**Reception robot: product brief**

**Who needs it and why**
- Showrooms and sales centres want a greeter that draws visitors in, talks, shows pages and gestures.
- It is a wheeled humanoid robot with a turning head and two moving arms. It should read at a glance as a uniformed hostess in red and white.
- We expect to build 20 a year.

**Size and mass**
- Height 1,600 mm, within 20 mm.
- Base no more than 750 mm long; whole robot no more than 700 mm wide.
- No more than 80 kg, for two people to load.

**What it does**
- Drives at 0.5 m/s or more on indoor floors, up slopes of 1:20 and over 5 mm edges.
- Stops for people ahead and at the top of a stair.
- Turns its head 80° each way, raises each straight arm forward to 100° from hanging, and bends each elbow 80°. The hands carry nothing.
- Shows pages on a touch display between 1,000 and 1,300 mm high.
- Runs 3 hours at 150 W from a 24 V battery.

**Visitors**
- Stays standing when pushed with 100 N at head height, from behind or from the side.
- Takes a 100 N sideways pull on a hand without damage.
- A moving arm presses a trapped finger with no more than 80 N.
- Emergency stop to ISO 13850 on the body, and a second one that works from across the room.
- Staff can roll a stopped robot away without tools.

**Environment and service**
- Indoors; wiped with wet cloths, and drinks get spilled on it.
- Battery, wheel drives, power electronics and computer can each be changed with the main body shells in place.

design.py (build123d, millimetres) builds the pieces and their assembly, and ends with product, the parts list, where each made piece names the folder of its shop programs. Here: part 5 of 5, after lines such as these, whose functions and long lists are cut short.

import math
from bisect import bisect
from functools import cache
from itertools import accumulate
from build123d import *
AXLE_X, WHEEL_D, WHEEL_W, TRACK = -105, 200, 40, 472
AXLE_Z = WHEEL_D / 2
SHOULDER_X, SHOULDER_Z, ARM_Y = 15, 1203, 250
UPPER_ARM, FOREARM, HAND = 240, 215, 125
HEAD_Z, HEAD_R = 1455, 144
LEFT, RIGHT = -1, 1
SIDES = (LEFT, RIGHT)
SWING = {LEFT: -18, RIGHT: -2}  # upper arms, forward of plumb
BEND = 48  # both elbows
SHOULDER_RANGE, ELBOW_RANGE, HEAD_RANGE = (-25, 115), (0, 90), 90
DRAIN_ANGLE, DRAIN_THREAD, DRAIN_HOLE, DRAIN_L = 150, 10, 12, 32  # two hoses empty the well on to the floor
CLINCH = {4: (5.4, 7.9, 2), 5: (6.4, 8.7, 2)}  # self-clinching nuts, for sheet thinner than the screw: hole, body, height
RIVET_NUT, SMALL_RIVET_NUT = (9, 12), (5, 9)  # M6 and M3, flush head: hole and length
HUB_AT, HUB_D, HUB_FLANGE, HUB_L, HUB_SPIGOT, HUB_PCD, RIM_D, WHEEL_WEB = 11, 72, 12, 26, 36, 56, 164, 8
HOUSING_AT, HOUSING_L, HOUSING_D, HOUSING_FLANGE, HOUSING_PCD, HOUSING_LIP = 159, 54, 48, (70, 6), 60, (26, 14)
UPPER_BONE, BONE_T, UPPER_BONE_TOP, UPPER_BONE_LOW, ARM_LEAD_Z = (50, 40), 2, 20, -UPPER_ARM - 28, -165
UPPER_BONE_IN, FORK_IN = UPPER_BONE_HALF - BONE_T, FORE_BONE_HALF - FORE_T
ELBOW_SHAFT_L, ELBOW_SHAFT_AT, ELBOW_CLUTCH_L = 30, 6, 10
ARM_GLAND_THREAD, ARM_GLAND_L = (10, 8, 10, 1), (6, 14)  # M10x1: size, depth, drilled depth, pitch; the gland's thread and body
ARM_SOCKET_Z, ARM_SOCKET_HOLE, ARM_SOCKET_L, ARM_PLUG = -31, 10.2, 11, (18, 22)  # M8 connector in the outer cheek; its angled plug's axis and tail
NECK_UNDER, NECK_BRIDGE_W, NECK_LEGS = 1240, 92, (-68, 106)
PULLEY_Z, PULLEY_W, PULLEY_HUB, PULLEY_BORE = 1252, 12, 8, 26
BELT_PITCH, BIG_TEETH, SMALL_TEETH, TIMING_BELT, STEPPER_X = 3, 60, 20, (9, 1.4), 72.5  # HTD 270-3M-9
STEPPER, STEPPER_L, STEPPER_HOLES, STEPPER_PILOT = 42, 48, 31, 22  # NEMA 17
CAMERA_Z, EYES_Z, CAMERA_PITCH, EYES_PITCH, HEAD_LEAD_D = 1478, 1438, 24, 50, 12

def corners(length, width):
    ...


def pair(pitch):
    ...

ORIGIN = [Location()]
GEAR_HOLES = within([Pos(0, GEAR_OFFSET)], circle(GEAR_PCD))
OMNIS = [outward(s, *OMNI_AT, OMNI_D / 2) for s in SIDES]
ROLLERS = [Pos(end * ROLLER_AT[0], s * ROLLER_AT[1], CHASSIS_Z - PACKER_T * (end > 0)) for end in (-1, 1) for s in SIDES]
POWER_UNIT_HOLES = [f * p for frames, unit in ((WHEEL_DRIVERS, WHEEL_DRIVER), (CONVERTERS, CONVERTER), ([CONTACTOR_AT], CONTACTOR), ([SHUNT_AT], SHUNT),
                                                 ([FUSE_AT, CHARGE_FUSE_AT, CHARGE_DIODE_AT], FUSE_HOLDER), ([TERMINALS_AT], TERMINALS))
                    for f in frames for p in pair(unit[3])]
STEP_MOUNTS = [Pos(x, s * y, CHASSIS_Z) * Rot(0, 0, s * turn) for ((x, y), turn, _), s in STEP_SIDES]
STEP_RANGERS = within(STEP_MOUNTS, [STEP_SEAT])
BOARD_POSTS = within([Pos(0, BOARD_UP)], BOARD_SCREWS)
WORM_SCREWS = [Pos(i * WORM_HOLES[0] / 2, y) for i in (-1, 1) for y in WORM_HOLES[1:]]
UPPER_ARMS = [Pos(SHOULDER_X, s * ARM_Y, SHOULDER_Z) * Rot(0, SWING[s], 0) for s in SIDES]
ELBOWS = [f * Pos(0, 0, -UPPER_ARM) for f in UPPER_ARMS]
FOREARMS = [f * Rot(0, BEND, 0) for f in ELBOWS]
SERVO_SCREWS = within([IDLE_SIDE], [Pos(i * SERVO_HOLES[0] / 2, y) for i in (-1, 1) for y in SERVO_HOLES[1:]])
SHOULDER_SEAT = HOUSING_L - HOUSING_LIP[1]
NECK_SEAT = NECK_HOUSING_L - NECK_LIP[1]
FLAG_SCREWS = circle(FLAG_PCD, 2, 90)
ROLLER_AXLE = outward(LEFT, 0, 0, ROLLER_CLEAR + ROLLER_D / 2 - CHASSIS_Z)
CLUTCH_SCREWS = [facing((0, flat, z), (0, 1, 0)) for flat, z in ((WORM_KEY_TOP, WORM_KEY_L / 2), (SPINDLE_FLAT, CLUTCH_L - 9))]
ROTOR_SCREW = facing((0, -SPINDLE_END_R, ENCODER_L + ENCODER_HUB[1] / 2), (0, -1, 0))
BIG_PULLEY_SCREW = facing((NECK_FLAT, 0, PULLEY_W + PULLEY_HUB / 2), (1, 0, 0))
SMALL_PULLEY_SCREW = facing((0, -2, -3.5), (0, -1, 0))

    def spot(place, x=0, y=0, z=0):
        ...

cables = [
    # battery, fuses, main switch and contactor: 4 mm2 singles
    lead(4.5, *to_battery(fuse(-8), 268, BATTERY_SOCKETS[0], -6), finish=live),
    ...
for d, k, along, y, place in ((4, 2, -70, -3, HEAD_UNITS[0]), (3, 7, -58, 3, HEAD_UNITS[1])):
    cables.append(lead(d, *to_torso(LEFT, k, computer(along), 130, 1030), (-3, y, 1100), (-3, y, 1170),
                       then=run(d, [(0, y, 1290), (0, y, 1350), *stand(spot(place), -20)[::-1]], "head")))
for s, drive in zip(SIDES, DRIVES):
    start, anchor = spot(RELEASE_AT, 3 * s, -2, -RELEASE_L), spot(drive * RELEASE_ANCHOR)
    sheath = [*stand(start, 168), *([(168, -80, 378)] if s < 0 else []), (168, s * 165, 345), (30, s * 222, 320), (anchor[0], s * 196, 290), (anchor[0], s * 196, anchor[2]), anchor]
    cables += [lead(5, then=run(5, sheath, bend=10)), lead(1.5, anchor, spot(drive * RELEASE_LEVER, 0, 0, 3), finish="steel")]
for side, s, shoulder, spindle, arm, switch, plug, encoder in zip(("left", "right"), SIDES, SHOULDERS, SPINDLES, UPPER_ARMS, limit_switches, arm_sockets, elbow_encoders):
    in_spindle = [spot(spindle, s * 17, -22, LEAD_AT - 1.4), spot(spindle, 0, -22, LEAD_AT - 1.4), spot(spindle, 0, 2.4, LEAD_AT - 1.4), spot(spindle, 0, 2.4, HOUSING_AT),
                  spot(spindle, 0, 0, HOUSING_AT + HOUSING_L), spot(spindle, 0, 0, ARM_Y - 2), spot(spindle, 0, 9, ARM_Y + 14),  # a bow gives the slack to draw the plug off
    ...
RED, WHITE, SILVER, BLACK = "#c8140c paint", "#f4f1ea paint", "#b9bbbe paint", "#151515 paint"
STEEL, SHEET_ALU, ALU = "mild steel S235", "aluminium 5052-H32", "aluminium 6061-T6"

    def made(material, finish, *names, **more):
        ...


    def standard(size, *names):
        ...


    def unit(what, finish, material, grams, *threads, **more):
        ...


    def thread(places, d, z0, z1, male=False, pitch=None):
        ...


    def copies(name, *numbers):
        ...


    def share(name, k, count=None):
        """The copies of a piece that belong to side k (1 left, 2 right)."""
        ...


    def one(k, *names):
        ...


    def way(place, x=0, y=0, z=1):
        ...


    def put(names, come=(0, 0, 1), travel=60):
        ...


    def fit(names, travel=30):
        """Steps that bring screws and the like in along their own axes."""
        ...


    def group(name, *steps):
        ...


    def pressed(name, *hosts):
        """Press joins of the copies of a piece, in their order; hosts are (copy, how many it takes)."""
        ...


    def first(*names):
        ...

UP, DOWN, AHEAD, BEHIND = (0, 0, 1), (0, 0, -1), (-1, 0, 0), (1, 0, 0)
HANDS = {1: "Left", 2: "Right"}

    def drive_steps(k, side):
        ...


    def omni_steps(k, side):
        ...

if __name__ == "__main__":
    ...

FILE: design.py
    def step_ranger_steps(k):
        return [group(f"step ranger {k}", first(f"Step mount-{k}"), put(f"Step ranger-{k}", way(STEP_RANGERS[k - 1]), 30), fit(share("Step ranger screw", k, 2))),
                put(f"@step ranger {k}", DOWN), *fit(share("Step mount screw", k, 2))]

    def shoulder_steps(k, side):
        out, inward = (0, side, 0), (0, -side, 0)
        rings = lambda n: one(n, "Shoulder outer ring", "Shoulder inner ring")
        return [group(f"worm drive {k}", first(f"Motor bracket-{k}"), fit(share("M5 clinch nut", k), 10),
                      put(one(k, "Worm gearmotor", "Worm output"), inward), fit(share("Worm screw", k)), fit(share("Worm key", k), 10)),
                group(f"shoulder {k}", first(f"Shoulder housing-{k}"), fit(share("Stop screw", k, 2)), put(rings(2 * k), inward), put(f"Shoulder spacer-{k}", inward),
                      put(rings(2 * k - 1), inward),
                      group(f"spindle {k}", first(f"Shoulder spindle-{k}"), fit(copies("Stop screw", 4 + k))), put(f"@spindle {k}", out, 120),
                      put(f"Shoulder circlip-{k}", inward), fit(share("Housing dowel", k)), put(f"Bearing bracket-{k}", inward), fit(share("Housing screw", k), 80),
                      put(one(k, "Encoder", "Encoder rotor"), inward), fit(share("Encoder screw", k) + share("Rotor screw", k)),
                      put(f"Limit vane-{k}", inward), fit(share("Lead bush", k), 10), fit(share("Arm gland", k)),
                      put(f"Optical switch-{k}", UP), fit(share("Switch screw", k, 2)), put(f"Slip clutch-{k}", inward), fit(copies("Clutch screw", 2 * k)),
                      put(f"@worm drive {k}", inward), fit(copies("Clutch screw", 2 * k - 1))),
                put(f"@shoulder {k}", UP, 120), *fit(share("Drive foot screw", k))]

    def arm_steps(k, side):
        out, along, down = (0, side, 0), way(UPPER_ARMS[k - 1]), way(FOREARMS[k - 1], z=-1)
        return [group(f"arm {k}", first(f"Arm channel-{k}"), fit(share("Arm rivet nut", k), 15), fit(share("Arm grommet", k), 15), fit(share("Elbow bush", k), 10),
                      {"put": [f"Arm socket-{k}"], "path": [[0, -side * (ARM_SOCKET_L + 4), 0], [70 * v for v in along]]}, fit(share("Arm socket nut", k)),
                      put(f"Arm block-{k}", along), fit(share("Block screw", k)),
                      put(one(k, "Elbow servo", "Servo horn"), way(UPPER_ARMS[k - 1], z=-1)), fit(share("Servo screw", k)), fit(share("Elbow stop", k), 60),
                      put(f"Upper sleeve-{k}", way(UPPER_ARMS[k - 1], z=-1), 240), put(f"{HANDS[k]} shoulder cap-1", along, 100), fit(share("Upper cover screw", k), 40),
                      put(f"Forearm channel-{k}", down, 70), {"put": [f"Elbow shim-{k}"], "path": [way(FOREARMS[k - 1], -26, 0, 0), [0, -30, 0]]},
                      put(f"Elbow pin-{2 * k - 1}", (0, -1, 0), 30), put(f"Elbow pin-{2 * k}", (0, 1, 0), 30), fit(share("Pin screw", k)),
                      fit(share("Elbow shaft", k), 45), fit(share("Shaft screw", k), 45), fit(share("Elbow clutch", k)), fit(share("Horn screw", k)),
                      fit(share("Elbow magnet", k)), fit(share("Elbow encoder", k)), fit(share("Lug screw", k)), fit(share("Elbow cap", k)),
                      put(f"Forearm sleeve-{k}", down, 200), fit(share("Forearm screw", k), 40), put(f"{HANDS[k]} mitten-1", down), fit(share("Mitten screw", k), 40)),
                put(f"@arm {k}", out), *fit(share("Flange screw", k), 80), *fit(share("Arm plug", k), 70), put(f"Shoulder cover-{k}", list(Vector(out) + Vector(along)), 30)]

    order = group(
        "robot",
        first("Chassis plate-1"), put("Ballast plate-1", DOWN), fit("Ballast screw"), omni_steps(1, LEFT), omni_steps(2, RIGHT),
        put(copies("Roller packer", 1, 2), DOWN), *(put(one(k, "Roller fork", "Roller wheel"), DOWN) for k in (1, 2, 3, 4)), fit("Roller screw"),
        *(step_ranger_steps(k + 1) for k in range(len(STEP_MOUNTS))), fit("Small grommet"),
        put("Battery tray-1"), put("Battery pad-1", BEHIND, 20), put(copies("Battery strap", 1, 2)), fit("Strap screw"), put("Sensor hub-1"), fit(copies("Base unit screw", 21, 22)),
        put(copies("Base post", *range(1, 7)) + copies("Rail post", 1, 2, 3, 4)), fit("Chassis screw"),
        *([group(f"rail {k}", first(f"Tray rail-{k}"), fit(copies("Insert", 8 + k))), put(f"@rail {k}")] for k in (1, 2)), put(copies("Rail sleeve", 1, 2, 3, 4)), fit("Rail screw", 45),
        group("column", first("Column foot-1"), put("Column tube-1"), put("Waist plate-1"), fit("Rivet nut"), put(copies("Chest post", 1, 2, 3, 4)), fit(copies("Post screw", *range(7, 11))),
              put("Deck-1", DOWN), fit("Column screw"), fit(copies("Grommet", 1, 2, 3, 4, 5)), put(one(1, "Amplifier", "Receiver", "Stop receiver")), fit("Deck unit screw"),
              group("board panel", first("Board panel-1"), put(copies("Standoff"), AHEAD), fit(copies("M4 clinch nut", 1, 2, 3, 4))), put("@board panel", BEHIND), fit("Panel screw")),
        put("@column"), fit(copies("Post screw", *range(1, 7))),
        group("drum", first("Drum-1"), fit(copies("Wall insert", *range(1, 15)))),
        put("@drum", UP, 1150), put("Hem ring-1", UP, 800), put(copies("Drum washer", *range(1, 7))), fit("Drum screw"),
        fit("Drain", 45), put(copies("Drain hose", 1, 2), DOWN, 360), fit("Sonar sleeve"), fit("Sonar"),
        *([put(f"Speaker-{k}", (0, s, 0)), *fit(share("Speaker screw", k)), put(f"Grille-{k}", (0, s, 0))] for k, s in zip((1, 2), SIDES)),
        drive_steps(1, LEFT), drive_steps(2, RIGHT),
        group("switch panel", first("Switch panel-1"), put(one(1, "Main switch", "Charge socket", "Release knob"), BEHIND, 70), fit(copies("Control nut", 2), 50), fit("Socket nut", 70)),
        put("@switch panel", BEHIND, 80), fit("Switch panel screw"),
        put("Battery-1", BEHIND, 360), group("keeper", first("Battery keeper-1"), put("Battery pad-2", AHEAD, 20)), put("@keeper", BEHIND, 100), fit("Keeper screw"),
        group("power tray", first("Power tray-1"), fit(copies("M4 clinch nut", *range(5, 25)), 10),
              put([*copies("Wheel driver", 1, 2), *copies("Converter", 1, 2), *one(1, "Contactor", "Shunt regulator", "Fuse holder", "Charge fuse holder", "Charge diode", "Terminal block")]),
              fit(copies("Base unit screw", *range(1, 21)))),
        put("@power tray", BEHIND, 370), fit("Power tray screw"), put("Door-1", BEHIND), fit("Door screw"),
        group("skirt", first("Skirt-1"), fit(copies("Wall insert", *range(15, 23))), put("Ranger holder-1", BEHIND, 30), put("Ranger-1", BEHIND, 30), fit(copies("Ranger screw", 1, 2))),
        put("@skirt", UP, 760),
        group("waist ring", first("Waist ring-1"), fit(copies("Insert", 3, 4, 7, 8)), fit("Skirt washer", 10)), put("@waist ring", UP, 200), fit("Skirt screw"),
        put(one(1, "Computer", "Controller board"), BEHIND, 220), fit("Panel unit screw"), fit("Board screw"),
        put("Shield-1", AHEAD), fit("Shield screw"), put("Ranger-2", AHEAD), fit(copies("Ranger screw", 3, 4)), put("Oval-1", AHEAD),
        group("shoulder plate", first("Shoulder plate-1"), fit(copies("Grommet", 6, 7, 8, 9)), put(one(1, "Chest mount", "Back mount"), DOWN), fit("Mount screw"),
              fit(copies("Insert", 1, 2, 5, 6)), shoulder_steps(1, LEFT), shoulder_steps(2, RIGHT)),
        put("@shoulder plate", UP, 120), fit(copies("Post screw", *range(11, 15))),
        group("neck", first("Neck housing-1"), put(one(1, "Neck outer ring", "Neck inner ring")), put("Neck spacer-1"), put(one(2, "Neck outer ring", "Neck inner ring")),
              put("Neck bridge-1", UP, 100), fit("Neck housing screw"), put(one(1, "Stepper", "Stepper shaft"), DOWN, 100), fit("Stepper screw"),
              put("Motor pulley-1"), fit("Motor pulley screw"), put("Pulley spacer-1"),
              group("head pulley", first("Head pulley-1"), put("Home flag-1"), fit("Flag screw")), put("@head pulley"),
              {"put": ["Timing belt-1"], "in_place": "wound"},  # the closed belt is slipped over the flanges with the stepper slid in
              put("Neck spindle-1", UP, 140), put("Neck circlip-1", DOWN), fit("Head pulley screw"), put(copies("Buffer", 1, 2)), fit("Stop pin", 40), fit("Stop pin nut"),
              put("Optical switch-3", AHEAD), fit(copies("Switch screw", 5, 6)), put("Collar-1", UP, 90), fit("Collar screw")),
        put("@neck", UP, 100), fit("Neck bridge screw"),
        group("torso back", first("Torso back-1"), put(one(1, "Left seam strip", "Right seam strip"), AHEAD), put("Stop button-1", BEHIND), fit(copies("Control nut", 1), 50)),
        put("@torso back", BEHIND, 200), fit("Torso screw"), put("Torso front-1", AHEAD, 200),         group("chest pod", first("Chest pod-1"), put("Stop button-2", AHEAD), fit(copies("Control nut", 3), 50)),
        put("@chest pod", AHEAD, 120), put("Buckle-1", AHEAD, 120), fit("Front screw", 45),
        put("Screen-1", AHEAD), fit("Screen screw"), group("bezel", first("Bezel-1"), put("Microphone-1", BEHIND, 20)), put("@bezel", AHEAD),
        put("Ranger-3", AHEAD), fit("Buckle ranger screw"), put("Buckle window-1", AHEAD), put("Belt-1", BEHIND, 260), fit("Belt screw"),
        arm_steps(1, LEFT), arm_steps(2, RIGHT),
        put("Chin bowl-1"), put("Head bracket-1", UP, 120), fit("Head screw"), put(one(1, "Camera", "Eye panel"), AHEAD), fit("Head unit screw"),
        group("helmet", first("Helmet front-1"), put("Visor-1", BEHIND, 140), put("Helmet back-1", BEHIND), fit(copies("Helmet screw", 1, 2, 3, 4)), put("Crest-1", (-0.3, 0, 1))),
        put("@helmet", UP, 200), fit(copies("Helmet screw", 5, 6)), put("Hatch-1", BEHIND), fit("Hatch screw"),
    )["steps"]

    WHEEL_MOTOR = "brushless motor 24 V 60 W, geared 50:1, 80 mm face, Hall sensors, spring-applied brake 24 V 7 W 0.15 N m with release lever"
    WORM_MOTOR = "DC motor 24 V 30 W, worm-geared 290:1, self-locking, 12 mm keyed shaft"
    ELBOW_SERVO = "bus servo 12 V, 200:1, 6 N m stall, output with serrated socket 7 x 8 and M3 thread"
    STEPPER_MOTOR = "stepper motor NEMA 17, 24 V 1.2 A, 0.45 N m"
    WHEEL, OMNI = "wheel 200 x 40, rubber tread on an aluminium core", "double omni wheel 100 mm, 50 kg, with ball bearings and sleeve for an 8 mm axle"
    ROLLER = "fixed castor 40 mm, 55 high, 40 kg"
    ENCODER, NECK_BALLS = "hollow-shaft absolute encoder, bore 15 with set-screw hub and spring tether, 5 V", "ball bearing 6905-2RS, 25 x 42 x 9"
    LOUDSPEAKER = "ceiling loudspeaker 4 inch, 8 ohm 10 W, with grille"
    sides = list(zip((1, 2), ("left", "right"), SIDES))
    rollers = list(zip((1, 2, 3, 4), (f"{end} {side} roller" for end in ("front", "rear") for side in ("left", "right")), ROLLERS))

    product = {
        "name": "Humanoid reception robot",
        "yearly": 20,
        "pieces": {
            **made("PA6", RED, "Drum"), **made("PA6", WHITE, "Skirt"), **made("ABS", WHITE, "Hem ring", "Torso front", "Torso back"),
            **made("acrylic", "#141210 plastic", "Visor", "Buckle window"),
            **made("PA12", WHITE, "Hatch", "Oval", "Buckle", "Bezel", "Collar", "Helmet front", "Helmet back", "Shoulder cover"),
            **made("PA12", RED, "Door", "Switch panel", "Shield", "Chest pod", "Crest", "Chin bowl", "Left shoulder cap", "Right shoulder cap", "Left mitten", "Right mitten"),
            **made("PA12", SILVER, "Upper sleeve", "Forearm sleeve", "Elbow cap"), **made("PA12", BLACK, "Ranger holder"), **made("PA12", BLACK, "Belt", flexible=True),
            **made("PA12", "#d8d8d4 plastic", "Chest mount", "Back mount", "Waist ring", "Left seam strip", "Right seam strip", "Step mount", "Tray rail"),
            **made(STEEL, "dark grey paint", "Column foot", "Column tube", "Waist plate"),
            **made(STEEL, "zinc steel", "Chassis plate", "Ballast plate", "Wheel bracket", "Roller packer", "Battery tray", "Battery strap", "Battery keeper",
                   "Motor bracket", "Neck bridge", "Limit vane", "Home flag"), **made("structural steel S355", "zinc steel", "Bearing bracket"),
            **made(SHEET_ALU, "aluminium", "Deck", "Shoulder plate", "Board panel", "Head bracket", "Power tray"),
            **made(ALU, "aluminium", "Base post", "Rail post", "Chest post", "Axle block", "Wheel hub", "Arm channel", "Forearm channel", "Arm block", "Shoulder housing", "Shoulder spacer",
                   "Neck housing", "Neck spacer", "Pulley spacer"),
            **made("steel C45", "blackened steel", "Shoulder spindle", "Neck spindle", "Elbow pin"), **made("FR4", "green", "Controller board"),
            "Wheel gearmotor": unit(WHEEL_MOTOR, "dark grey paint", "aluminium", 2150, thread(GEAR_HOLES, 6, 0, -14)),
            "Wheel shaft": unit(WHEEL_MOTOR, "steel", "steel", 130, thread(ORIGIN, 6, HUB_AT + HUB_L - 0.5, HUB_AT + HUB_L - 15.5)),
            "Key": unit("parallel key DIN 6885 A 5x5x20", "steel", "steel", 4), "Hub washer": unit("washer ISO 7093 M6", "zinc steel", "steel", 3),
            "Wheel core": unit(WHEEL, "aluminium", "aluminium", 620), "Tyre": unit(WHEEL, "#b4b0aa rubber", "rubber", 470),
            "Omni wheel": unit(OMNI, "#4a4a4a plastic", "PA6", 270), "Omni sleeve": unit(OMNI, "steel", "steel", 40),
            "Roller fork": unit(ROLLER, "zinc steel", "steel", 55), "Roller wheel": unit(ROLLER, "#4a4a4a plastic", "PA6", 24),
            "Drain": unit("flush drain fitting M10 with bonded EPDM seal and 7 mm hose tail", "brass", "brass", 11, thread(ORIGIN, DRAIN_THREAD, 0, -DRAIN_L / 2, True)),
            "Rail sleeve": unit("spacer sleeve 6.2 x 8 x 25", "zinc steel", "steel", 4),
            "Drain hose": unit("silicone hose 7 x 10", "#d8d8d4 rubber", "silicone", 16),
            "Release knob": unit("twist-lock pull knob M16 for two Bowden cables, with a contact that closes when it is pulled", "black plastic", "steel", 70,
                                 thread(ORIGIN, 16, 0, -14, True, 1)),
            "Battery": unit("LiFePO4 battery 24 V 25 Ah with handle, protection board and thermistor", "#2456a8 plastic", "plastic", 7000),
            "Battery pad": unit("self-adhesive EPDM foam tape 15 x 3", "black rubber", "foam", 1),
            "Skirt washer": unit("self-adhesive EPDM foam washer 8 x 16 x 3", "black rubber", "foam", 0.1),
            "Wheel driver": unit("brushless motor driver 24 V 10 A", "black paint", "aluminium", 200),
            "Converter": unit("DC-DC converter 24 V to 12 V 10 A", "aluminium", "aluminium", 280),
            "Contactor": unit("DC contactor 24 V 40 A", "black plastic", "plastic", 220), "Fuse holder": unit("fuse holder with 25 A blade fuse", "black plastic", "plastic", 40),
            "Charge fuse holder": unit("fuse holder with 5 A blade fuse", "black plastic", "plastic", 40),
            "Charge diode": unit("ideal diode module 60 V 10 A", "black plastic", "plastic", 30),
            "Shunt regulator": unit("shunt regulator 31 V 50 W with brake resistor", "aluminium", "aluminium", 150),
            "Sensor hub": unit("sonar and ranger hub 24 V 2 W, RS-485", "black plastic", "plastic", 70),
            "Terminal block": unit("covered distribution block 32 A, three rails, with a 10 A blade fuse in each branch", "grey plastic", "plastic", 90),
            "Ranger": unit("infrared range sensor 10 to 80 cm, 5 V, JST PH socket", "black plastic", "plastic", 4),
            "Step ranger": unit("infrared range sensor 4 to 30 cm, 5 V, JST PH socket", "black plastic", "plastic", 4),
            "Rivet nut": unit("flush-head blind rivet nut M6", "zinc steel", "steel", 3, thread(ORIGIN, 6, 0, -RIVET_NUT[1])),
            "Arm rivet nut": unit("flush-head blind rivet nut M3", "zinc steel", "steel", 0.9, thread(ORIGIN, 3, 0, -SMALL_RIVET_NUT[1])),
            "Arm grommet": unit("rubber grommet 21 mm for 2 mm plate", "black rubber", "rubber", 1.5),
            "Drum washer": unit("sealing washer M5 x 15 with bonded EPDM face", "zinc steel", "steel", 2),
            "Lead bush": unit("rubber cable sleeve 6 x 8 x 4.5", "black rubber", "rubber", 1),
            "Arm gland": unit("cable gland M10x1 for 2 to 4 mm", "black plastic", "plastic", 2, thread(ORIGIN, 10, 0, -ARM_GLAND_L[0], True, 1)),
            "Arm socket": unit("rear-mount panel connector M8, 4 pole, 4 A, with flying wires", "chrome", "brass", 8,
                               thread(ORIGIN, 10, 4, -BONE_T, True, 1), thread(ORIGIN, 8, ARM_SOCKET_L, 4, True, 1)),
            "Arm socket nut": unit("panel nut M10x1", "chrome", "brass", 1.5, thread(ORIGIN, 10, 0, 2.5, pitch=1)),
            "Arm plug": unit("angled cable connector M8, 4 pole, 4 A", "black plastic", "plastic", 6, thread(ORIGIN, 8, 5, ARM_SOCKET_L, pitch=1)),
            "Sonar": unit("ultrasonic range sensor 40 kHz 12 V, press-in, 18 mm", "#6b6158 plastic", "plastic", 12),
            "Sonar sleeve": unit("rubber grommet 21 mm for 4 mm wall", "#2a2422 rubber", "rubber", 2),
            "Speaker": unit(LOUDSPEAKER, "#f4f1ea plastic", "plastic", 520), "Grille": unit(LOUDSPEAKER, "#c4c4c2 paint", "steel", 60),
            "Stop button": unit("emergency stop button 22 mm, latching, normally closed, 24 V 6 A", "red plastic", "plastic", 55, thread(ORIGIN, 22, 0, -14, True, 1)),
            "Main switch": unit("rotary main switch 22 mm, 24 V 32 A", "black plastic", "plastic", 70, thread(ORIGIN, 22, 0, -14, True, 1)),
            "Charge socket": unit("panel socket GX16, 3 pole, 7 A", "chrome", "zinc", 15, thread(ORIGIN, 16, 0, -14, True, 1)),
            "Control nut": unit("panel nut M22x1", "black plastic", "plastic", 3, thread(ORIGIN, 22, 0, 4, pitch=1)),
            "Socket nut": unit("panel nut M16x1", "chrome", "brass", 3, thread(ORIGIN, 16, 0, 3, pitch=1)),
            "Computer": unit("fanless industrial computer 12 V 25 W", "#3a3d42 paint", "aluminium", 1300),
            "Amplifier": unit("stereo amplifier 12 V 2 x 10 W", "black paint", "aluminium", 160), "Receiver": unit("radio microphone receiver 12 V 1 W", "black plastic", "plastic", 80),
            "Stop receiver": unit("radio emergency stop receiver 24 V 1 W, contact 3 A, opens when the link is lost; in a set with its hand transmitter", "black plastic", "plastic", 90),
            "Screen": unit("open-frame touch screen 8 inch, 800 x 600, 12 V 5 W", "#2b2a3c plastic", "glass", 480),
            "Microphone": unit("electret microphone capsule 9.7 mm", "black plastic", "aluminium", 1),
            "Grommet": unit("rubber grommet 38 mm for 5 mm plate", "black rubber", "rubber", 6), "Small grommet": unit("rubber grommet 21 mm for 8 mm plate", "black rubber", "rubber", 2),
            "Worm gearmotor": unit(WORM_MOTOR, "zinc steel", "zinc", 600, thread(WORM_SCREWS, 4, 0, -9)), "Worm output": unit(WORM_MOTOR, "steel", "steel", 42),
            "Slip clutch": unit("friction slip clutch 6 N m with Oldham coupling, bores 12 with keyway and 15", "blackened steel", "steel", 150,
                                thread(CLUTCH_SCREWS[:1], 5, 0.2, 7.5), thread(CLUTCH_SCREWS[1:], 5, 1.5, 9)),
            "Worm key": unit("parallel key DIN 6885 A 4x4x14", "steel", "steel", 1.6),
            "Encoder": unit(ENCODER, "black plastic", "plastic", 15), "Encoder rotor": unit(ENCODER, "aluminium", "aluminium", 5, thread([ROTOR_SCREW], 3, 0.1, 4.5)),
            "Optical switch": unit("slotted optical switch 5 V", "black plastic", "plastic", 4),
            "Shoulder circlip": unit("circlip DIN 471 15x1", "blackened steel", "spring steel", 1, flexible=True),
            "Neck circlip": unit("circlip DIN 471 25x1.2", "blackened steel", "spring steel", 2, flexible=True),
            "Neck outer ring": unit(NECK_BALLS, "steel", "steel", 28), "Neck inner ring": unit(NECK_BALLS, "steel", "steel", 14),
            "Elbow servo": unit(ELBOW_SERVO, "black plastic", "plastic", 112, thread(SERVO_SCREWS, 2.5, UPPER_BONE_IN, UPPER_BONE_IN - 6)),
            "Servo horn": unit(ELBOW_SERVO, "steel", "steel", 20, thread(ORIGIN, 3, ELBOW_SHAFT_AT, 0)), "Elbow shaft": unit("hollow serrated shaft DIN 5481 7 x 8, 30 long", "steel", "steel", 8),
            "Elbow clutch": unit("flanged friction slip clutch 2.5 N m, serrated bore DIN 5481 7 x 8", "blackened steel", "steel", 70),
            "Elbow stop": unit("spring pin ISO 8752 6x50", "blackened steel", "spring steel", 7),
            "Elbow encoder": unit("magnetic absolute encoder without shaft, 12 V, RS-485", "black plastic", "plastic", 10),
            "Elbow magnet": unit("diametral encoder magnet in a holder for a 10 mm bore", "black plastic", "plastic", 2),
            "Elbow bush": unit("flanged polymer plain bearing 14 x 16 x 3.5, flange 22 x 1.5", "#3a3a3a plastic", "plastic", 1),
            "Elbow shim": unit("shim washer DIN 988 14x20x0.5", "steel", "steel", 0.6),
            "Stepper": unit(STEPPER_MOTOR, "black paint", "steel", 350, thread(corners(STEPPER_HOLES, STEPPER_HOLES), 3, 0, -5)), "Stepper shaft": unit(STEPPER_MOTOR, "steel", "steel", 9),
            "Head pulley": unit("timing pulley HTD 3M, 60 teeth, bore 26", "aluminium", "aluminium", 75, thread([BIG_PULLEY_SCREW], 4, 1, 7), thread(FLAG_SCREWS, 3, PULLEY_W, PULLEY_W - 8)),
            "Motor pulley": unit("timing pulley HTD 3M, 20 teeth, bore 5", "aluminium", "aluminium", 10, thread([SMALL_PULLEY_SCREW], 3, 0.5, 5)),
            "Timing belt": unit("timing belt HTD 270-3M-9", "black rubber", "rubber", 6),
            "Stop pin": unit("shoulder screw ISO 7379 8 x 25, M6", "blackened steel", "steel", 16, thread(ORIGIN, 6, 0, -11, True)),
            "Buffer": unit("rubber sleeve 8 x 12 x 25", "black rubber", "rubber", 2),
            "Camera": unit("USB camera 1280 x 720, 5 V 1 W", "black plastic", "plastic", 40, thread(pair(CAMERA_PITCH), 3, 0, 7)),
            "Eye panel": unit("LED eye panel 5 V 1 W", "black plastic", "plastic", 35, thread(pair(EYES_PITCH), 3, 0, 7)),
            **standard("BEARING 6002", "Shoulder outer ring", "Shoulder inner ring"), **standard("STANDOFF M3x12", "Standoff"),
            **standard("INSERT M4x8", "Insert"), **standard("INSERT M3x4", "Wall insert"), **{f"M{d} clinch nut": {"bought": f"CLINCH M{d}"} for d in CLINCH},
            **standard("ISO2338 3x10", "Housing dowel"), **standard("ISO7040 M6", "Stop pin nut"), **standard("ISO4762 M8x14", "Column screw"), **standard("ISO4762 M8x60", "Axle screw"),
            # Every screw in a wheel, axle, gearhead, roller, clutch, pulley, flange, elbow or stop goes in with medium threadlocker.
            **standard("ISO4762 M6x8", "Stop screw"), **standard("ISO4762 M6x12", "Wheel bracket screw", "Hub screw", "Panel screw"),
            **standard("ISO4762 M6x16", "Gearhead screw", "Post screw"), **standard("ISO4762 M6x20", "Wheel screw", "Chassis screw", "Ballast screw"),
            **standard("ISO4762 M6x35", "Axle block screw", "Rail screw"),
            **standard("ISO4762 M5x8", "Neck bridge screw"), **standard("ISO4762 M5x10", "Drive foot screw"), **standard("ISO4762 M5x50", "Flange screw"),
            **standard("ISO4762 M4x6", "Keeper screw"), **standard("ISO4762 M4x8", "Base unit screw", "Panel unit screw", "Deck unit screw", "Strap screw"),
            **standard("ISO4762 M4x10", "Housing screw"), **standard("ISO4762 M4x16", "Head screw", "Skirt screw"),
            **standard("ISO4762 M3x6", "Board screw", "Encoder screw", "Switch screw", "Stepper screw"), **standard("ISO4762 M3x8", "Flag screw", "Head unit screw"),
            **standard("ISO4762 M3x10", "Step mount screw"), **standard("ISO4762 M3x35", "Shaft screw"), **standard("ISO7380 M3x16", "Horn screw"), **standard("ISO7380 M2.5x6", "Servo screw"),
            **standard("ISO7380 M3x6", "Speaker screw", "Door screw", "Switch panel screw", "Hatch screw", "Shield screw", "Pin screw"),
            **standard("ISO7380 M3x8", "Belt screw", "Block screw", "Forearm screw"), **standard("ISO7380 M3x12", "Upper cover screw"),
            **standard("ISO7380 M4x10", "Worm screw", "Neck housing screw", "Power tray screw"), **standard("ISO7380 M4x12", "Torso screw"), **standard("ISO7380 M4x16", "Front screw"),
            **standard("ISO7380 M5x12", "Roller screw"), **standard("ISO7380 M5x16", "Drum screw"),
            **standard("ISO4026 M5x8", "Clutch screw"), **standard("ISO4026 M4x6", "Head pulley screw"), **standard("ISO4026 M3x4", "Motor pulley screw", "Rotor screw"),
            **standard("TAPPING 2.9x6.5", "Buckle ranger screw"), **standard("TAPPING 2.9x8", "Ranger screw", "Step ranger screw", "Lug screw"),
            **standard("TAPPING 2.9x9.5", "Screen screw", "Helmet screw"),
            **standard("TAPPING 2.9x13", "Collar screw"), **standard("TAPPING 2.9x16", "Mount screw", "Mitten screw"),
        },
        "bodies": {
            "frame": ["Chassis plate-1"],
            **{f"{side} wheel": one(k, "Wheel shaft", "Key", "Wheel hub", "Hub washer", "Hub screw", "Wheel core", "Tyre") + share("Wheel screw", k) for k, side, _ in sides},
            **{f"{side} omni wheel": [f"Omni wheel-{k}"] for k, side, _ in sides},
            **{name: [f"Roller wheel-{k}"] for k, name, _ in rollers},
            **{f"{side} upper arm": one(k, "Worm output", "Worm key", "Slip clutch", "Shoulder spindle", "Shoulder spacer", "Shoulder circlip", "Encoder rotor", "Limit vane", "Lead bush",
                                        "Arm channel", "Arm block", "Block screw", "Arm gland", "Arm socket", "Arm socket nut", "Arm plug", "Rotor screw",
                                        "Elbow servo", "Elbow stop", "Elbow encoder", "Upper sleeve", "Shoulder cover")
               + [f"{HANDS[k]} shoulder cap-1"] + copies("Stop screw", 4 + k) + share("Shoulder inner ring", k, 2)
               + [c for name in ("Clutch screw", "Flange screw", "Servo screw", "Upper cover screw", "Arm rivet nut", "Arm grommet", "Elbow bush", "Lug screw", "Elbow cap")
                  for c in share(name, k)] for k, side, _ in sides},
            **{f"{side} forearm": one(k, "Servo horn", "Elbow shaft", "Shaft screw", "Elbow clutch", "Elbow magnet", "Elbow shim", "Forearm channel", "Forearm sleeve", "Forearm screw")
               + [f"{HANDS[k]} mitten-1"] + share("Elbow pin", k, 2) + share("Horn screw", k) + share("Pin screw", k) + share("Mitten screw", k) for k, side, _ in sides},
            "head": one(1, "Neck spindle", "Neck spacer", "Neck circlip", "Pulley spacer", "Head pulley", "Head pulley screw", "Home flag", "Chin bowl", "Head bracket", "Camera", "Eye panel",
                        "Helmet front", "Helmet back", "Visor", "Crest") + copies("Neck inner ring", 1, 2)
                    + [c for name in ("Flag screw", "Head screw", "Head unit screw", "Helmet screw") for c in copies(name)],
            "neck rotor": one(1, "Stepper shaft", "Motor pulley", "Motor pulley screw"),
        },

        "joins": [
            ["Column tube-1", "Column foot-1", "weld"], ["Column tube-1", "Waist plate-1", "weld"],  # MIG fillets
            *pressed("Standoff", ("Board panel-1", len(BOARD_POSTS))), *pressed("M5 clinch nut", ("Motor bracket-1", 2), ("Motor bracket-2", 2)),
            *pressed("M4 clinch nut", ("Board panel-1", 4), ("Power tray-1", len(POWER_UNIT_HOLES))), *pressed("Drain hose", ("Drain-1", 1), ("Drain-2", 1)),
            *pressed("Elbow bush", ("Arm channel-1", 2), ("Arm channel-2", 2)), *pressed("Elbow stop", ("Arm channel-1", 1), ("Arm channel-2", 1)),
            *([f"Elbow magnet-{k}", f"Elbow pin-{2 * k - 1}", "glue"] for k in (1, 2)),
            # Rivet nuts are pulled up behind the wall; the bulge is not drawn
            *([nut, "Column tube-1", "crimp"] for nut in copies("Rivet nut")), *([nut, f"Arm channel-{k}", "crimp"] for k in (1, 2) for nut in share("Arm rivet nut", k)),
            # The inserts are knurled, and melted in with an iron
            *pressed("Insert", ("Chest mount-1", 2), ("Waist ring-1", 2), ("Back mount-1", 2), ("Waist ring-1", 2), ("Tray rail-1", 1), ("Tray rail-2", 1)),
            *pressed("Wall insert", ("Drum-1", 14), ("Skirt-1", 8)),
            *([sonar, sleeve, "press"] for sonar, sleeve in zip(copies("Sonar"), copies("Sonar sleeve"))),
            ["Ranger holder-1", "Skirt-1", "glue"], ["Microphone-1", "Bezel-1", "glue"], ["Visor-1", "Helmet front-1", "glue"], ["Crest-1", "Helmet front-1", "glue"],
            ["Battery pad-1", "Battery tray-1", "glue"], ["Battery pad-2", "Battery keeper-1", "glue"], *([washer, "Waist ring-1", "glue"] for washer in copies("Skirt washer")),
            *([f"{hand} seam strip-1", "Torso back-1", "glue"] for hand in HANDS.values()),
            # These four lie on removable mounting tape, and are lifted off to reach the screws behind them
            ["Oval-1", "Shield-1", "glue"], ["Buckle window-1", "Buckle-1", "glue"], *([f"Shoulder cover-{k}", f"{HANDS[k]} shoulder cap-1", "glue"] for k in (1, 2)),
            ["Bezel-1", "Chest pod-1", "snap"], *([f"Elbow cap-{n}", f"Upper sleeve-{(n + 1) // 2}", "snap"] for n in (1, 2, 3, 4)),
            *pressed("Shoulder outer ring", ("Shoulder housing-1", 2), ("Shoulder housing-2", 2)), *pressed("Shoulder inner ring", ("Shoulder spindle-1", 2), ("Shoulder spindle-2", 2)),
            *pressed("Neck outer ring", ("Neck housing-1", 2)), *pressed("Neck inner ring", ("Neck spindle-1", 2)),
            *pressed("Lead bush", ("Shoulder spindle-1", 1), ("Shoulder spindle-2", 1)), *pressed("Housing dowel", ("Shoulder housing-1", 2), ("Shoulder housing-2", 2)),
        ],
        "joints": [
            *({"name": f"{side} wheel", "type": "hinge", "on": "frame", "moves": f"{side} wheel", "at": [AXLE_X, s * TRACK / 2, AXLE_Z], "axis": [0, -1, 0]} for _, side, s in sides),
            *({"name": f"{side} omni wheel", "type": "hinge", "on": "frame", "moves": f"{side} omni wheel", "at": spot(OMNIS[k - 1]), "axis": [0, -1, 0]} for k, side, _ in sides),
            *({"name": name, "type": "hinge", "on": "frame", "moves": name, "at": spot(place * ROLLER_AXLE), "axis": [0, -1, 0]} for _, name, place in rollers),
            *({"name": f"{side} shoulder", "type": "hinge", "on": "frame", "moves": f"{side} upper arm", "at": [SHOULDER_X, s * (HOUSING_AT + SHOULDER_SEAT / 2), SHOULDER_Z],
               "axis": [0, 1, 0], "range": [a - SWING[s] for a in SHOULDER_RANGE]} for _, side, s in sides),
            *({"name": f"{side} elbow", "type": "hinge", "on": f"{side} upper arm", "moves": f"{side} forearm", "at": spot(ELBOWS[k - 1]), "axis": [0, 1, 0],
               "range": [a - BEND for a in ELBOW_RANGE]} for k, side, _ in sides),
            {"name": "head yaw", "type": "hinge", "on": "frame", "moves": "head", "at": [0, 0, NECK_UNDER - NECK_SEAT / 2], "axis": [0, 0, 1], "range": [-HEAD_RANGE, HEAD_RANGE]},
            {"name": "neck rotor", "type": "hinge", "on": "frame", "moves": "neck rotor", "at": [STEPPER_X, 0, NECK_UNDER], "axis": [0, 0, 1]},
        ],
        "couples": [{"follows": "neck rotor", "drive": "head yaw", "between": ["Motor pulley-1", "Head pulley-1"], "belt": "Timing belt-1"}],
        "rolls": {"along": [-1, 0, 0], "wheels": [[f"{side} {joint}", f"{piece}-{k}"] for joint, piece in (("wheel", "Tyre"), ("omni wheel", "Omni wheel")) for k, side, _ in sides]},
        "drives": [
            *({"joint": f"{side} wheel", "by": one(k, "Wheel gearmotor", "Wheel shaft"), "rated": 8, "peak": 16, "speed": 315, "brake": True} for k, side, _ in sides),
            # The arms' peaks are what their clutches pass: the worm gear bears 12 N m, and the servo stalls at 6.
            *({"joint": f"{side} shoulder", "by": one(k, "Worm gearmotor", "Worm output"), "rated": 6, "peak": 6, "speed": 45} for k, side, _ in sides),
            *({"joint": f"{side} elbow", "by": one(k, "Elbow servo", "Servo horn"), "rated": 1.5, "peak": 2.5, "speed": 45} for k, side, _ in sides),
            {"joint": "head yaw", "by": ["Stepper-1", "Stepper shaft-1"], "rated": 0.9, "peak": 1.3, "speed": 45},
        ],
        "tools": [{"on": f"{HANDS[k]} mitten-1", "at": spot(FOREARMS[k - 1], 0, 0, -FOREARM - HAND), "payload_kg": 0} for k in (1, 2)],  # the mittens only gesture
        # Rails: the 24 V 25 Ah battery feeds the 25 A fuse, the main switch and the distribution block, where the branch to each load has a 10 A fuse.
        #   It is charged at 29 V 4 A by an outside charger, through the socket, the 5 A fuse, the diode, which leaves the socket's pins dead, and its own
        #   protection board. The charger's plug ties the socket's third pole to 0 V, which holds the contactor open and the brakes on; the brake release's contact does the same.
        #   24 V motor rail, 20 A, behind the contactor: two wheel drivers (3.8 A each, 8 A peak), the board's two shoulder bridges (1.5 A each, 3.2 A peak)
        #   and stepper driver (1.2 A), and converter 2. The shunt regulator holds it under 31 V when the wheels are pushed round with the contactor open.
        #   Both stop buttons and the radio stop lie in series with the contactor's coil and both wheel brakes (0.3 A each), which the board feeds only after a reset.
        #   Coil and brakes have an output each: the robot parks on its brakes, which then take no current, while arms and head work.
        #   Without current the brakes hold 7.5 N m at each wheel; the release knob at the back pulls them off by hand.
        #   12 V servo rail, 10 A, from converter 2 by way of a 3 A fuse on the board for each elbow servo (1.8 A when its clutch slips) and encoder, with their RS-485 bus.
        #   24 V logic rail, 5 A, ahead of the contactor: converter 1, and the board, which passes it on through its own fuse to the sensor hub and the stop circuit.
        #   12 V logic rail, 10 A, from converter 1: computer, screen and amplifier; the receiver hangs on the computer.
        #   5 V, 1 A, from the board's regulator: microcontroller, shoulder encoders, optical switches and rangers.
        # The wheel drivers take speed and direction from the board and read the motors' Hall sensors. Sonars and step rangers report through the hub.
        # The board caps the speed at 0.55 m/s, though the motors could reach 0.63, and stops a turn when a sonar on the flank sees someone near.
        # They start at 0.8 m/s2, stop at 1.5 m/s2, or at 2 m/s2 before a step, and creep backward at 0.3 m/s and 0.8 m/s2. Floors may slope 1:20, and have edges of 5 mm.
        # Camera, eye panel, screen and microphone go to the computer, which drives the amplifier and talks to the board over a serial line.
        # Ties hold the leads to the power tray, the posts and the column, and take their pull off the plugs; ties and plugs are not drawn
        "cables": cables,
        "order": order,
        "show": [
            {"move": {"roll": 400, "head yaw": 45, "left shoulder": 80}, "seconds": 1.8},
            {"move": {"left elbow": -35}, "seconds": 0.8}, {"move": {"left elbow": 0}, "seconds": 0.8},
            {"move": {"head yaw": -45, "left shoulder": 0, "right shoulder": 70, "right elbow": -40}, "seconds": 2},
            {"move": {"head yaw": 0, "right shoulder": 0, "right elbow": 0, "roll": 0}, "seconds": 1.6},
        ],
        "spec": {"grams": 75000, "size": [None, None, 1600], "volts": 24, "watts": 150, "run_hours": 3,
                 # a visitor pulls a mitten aside, or pushes the head from behind or from the side
                 "loads": [{"on": "Left mitten-1", "newtons": 100, "way": [0, -1, 0], "at": spot(FOREARMS[0], 0, 0, -FOREARM - HAND / 2)},
                           {"on": "Helmet back-1", "newtons": 100, "way": [-1, 0, 0], "at": [HEAD_R, 0, HEAD_Z]},
                           {"on": "Helmet back-1", "newtons": 100, "way": [0, 1, 0], "at": [0, -HEAD_R, HEAD_Z]}]},
    }
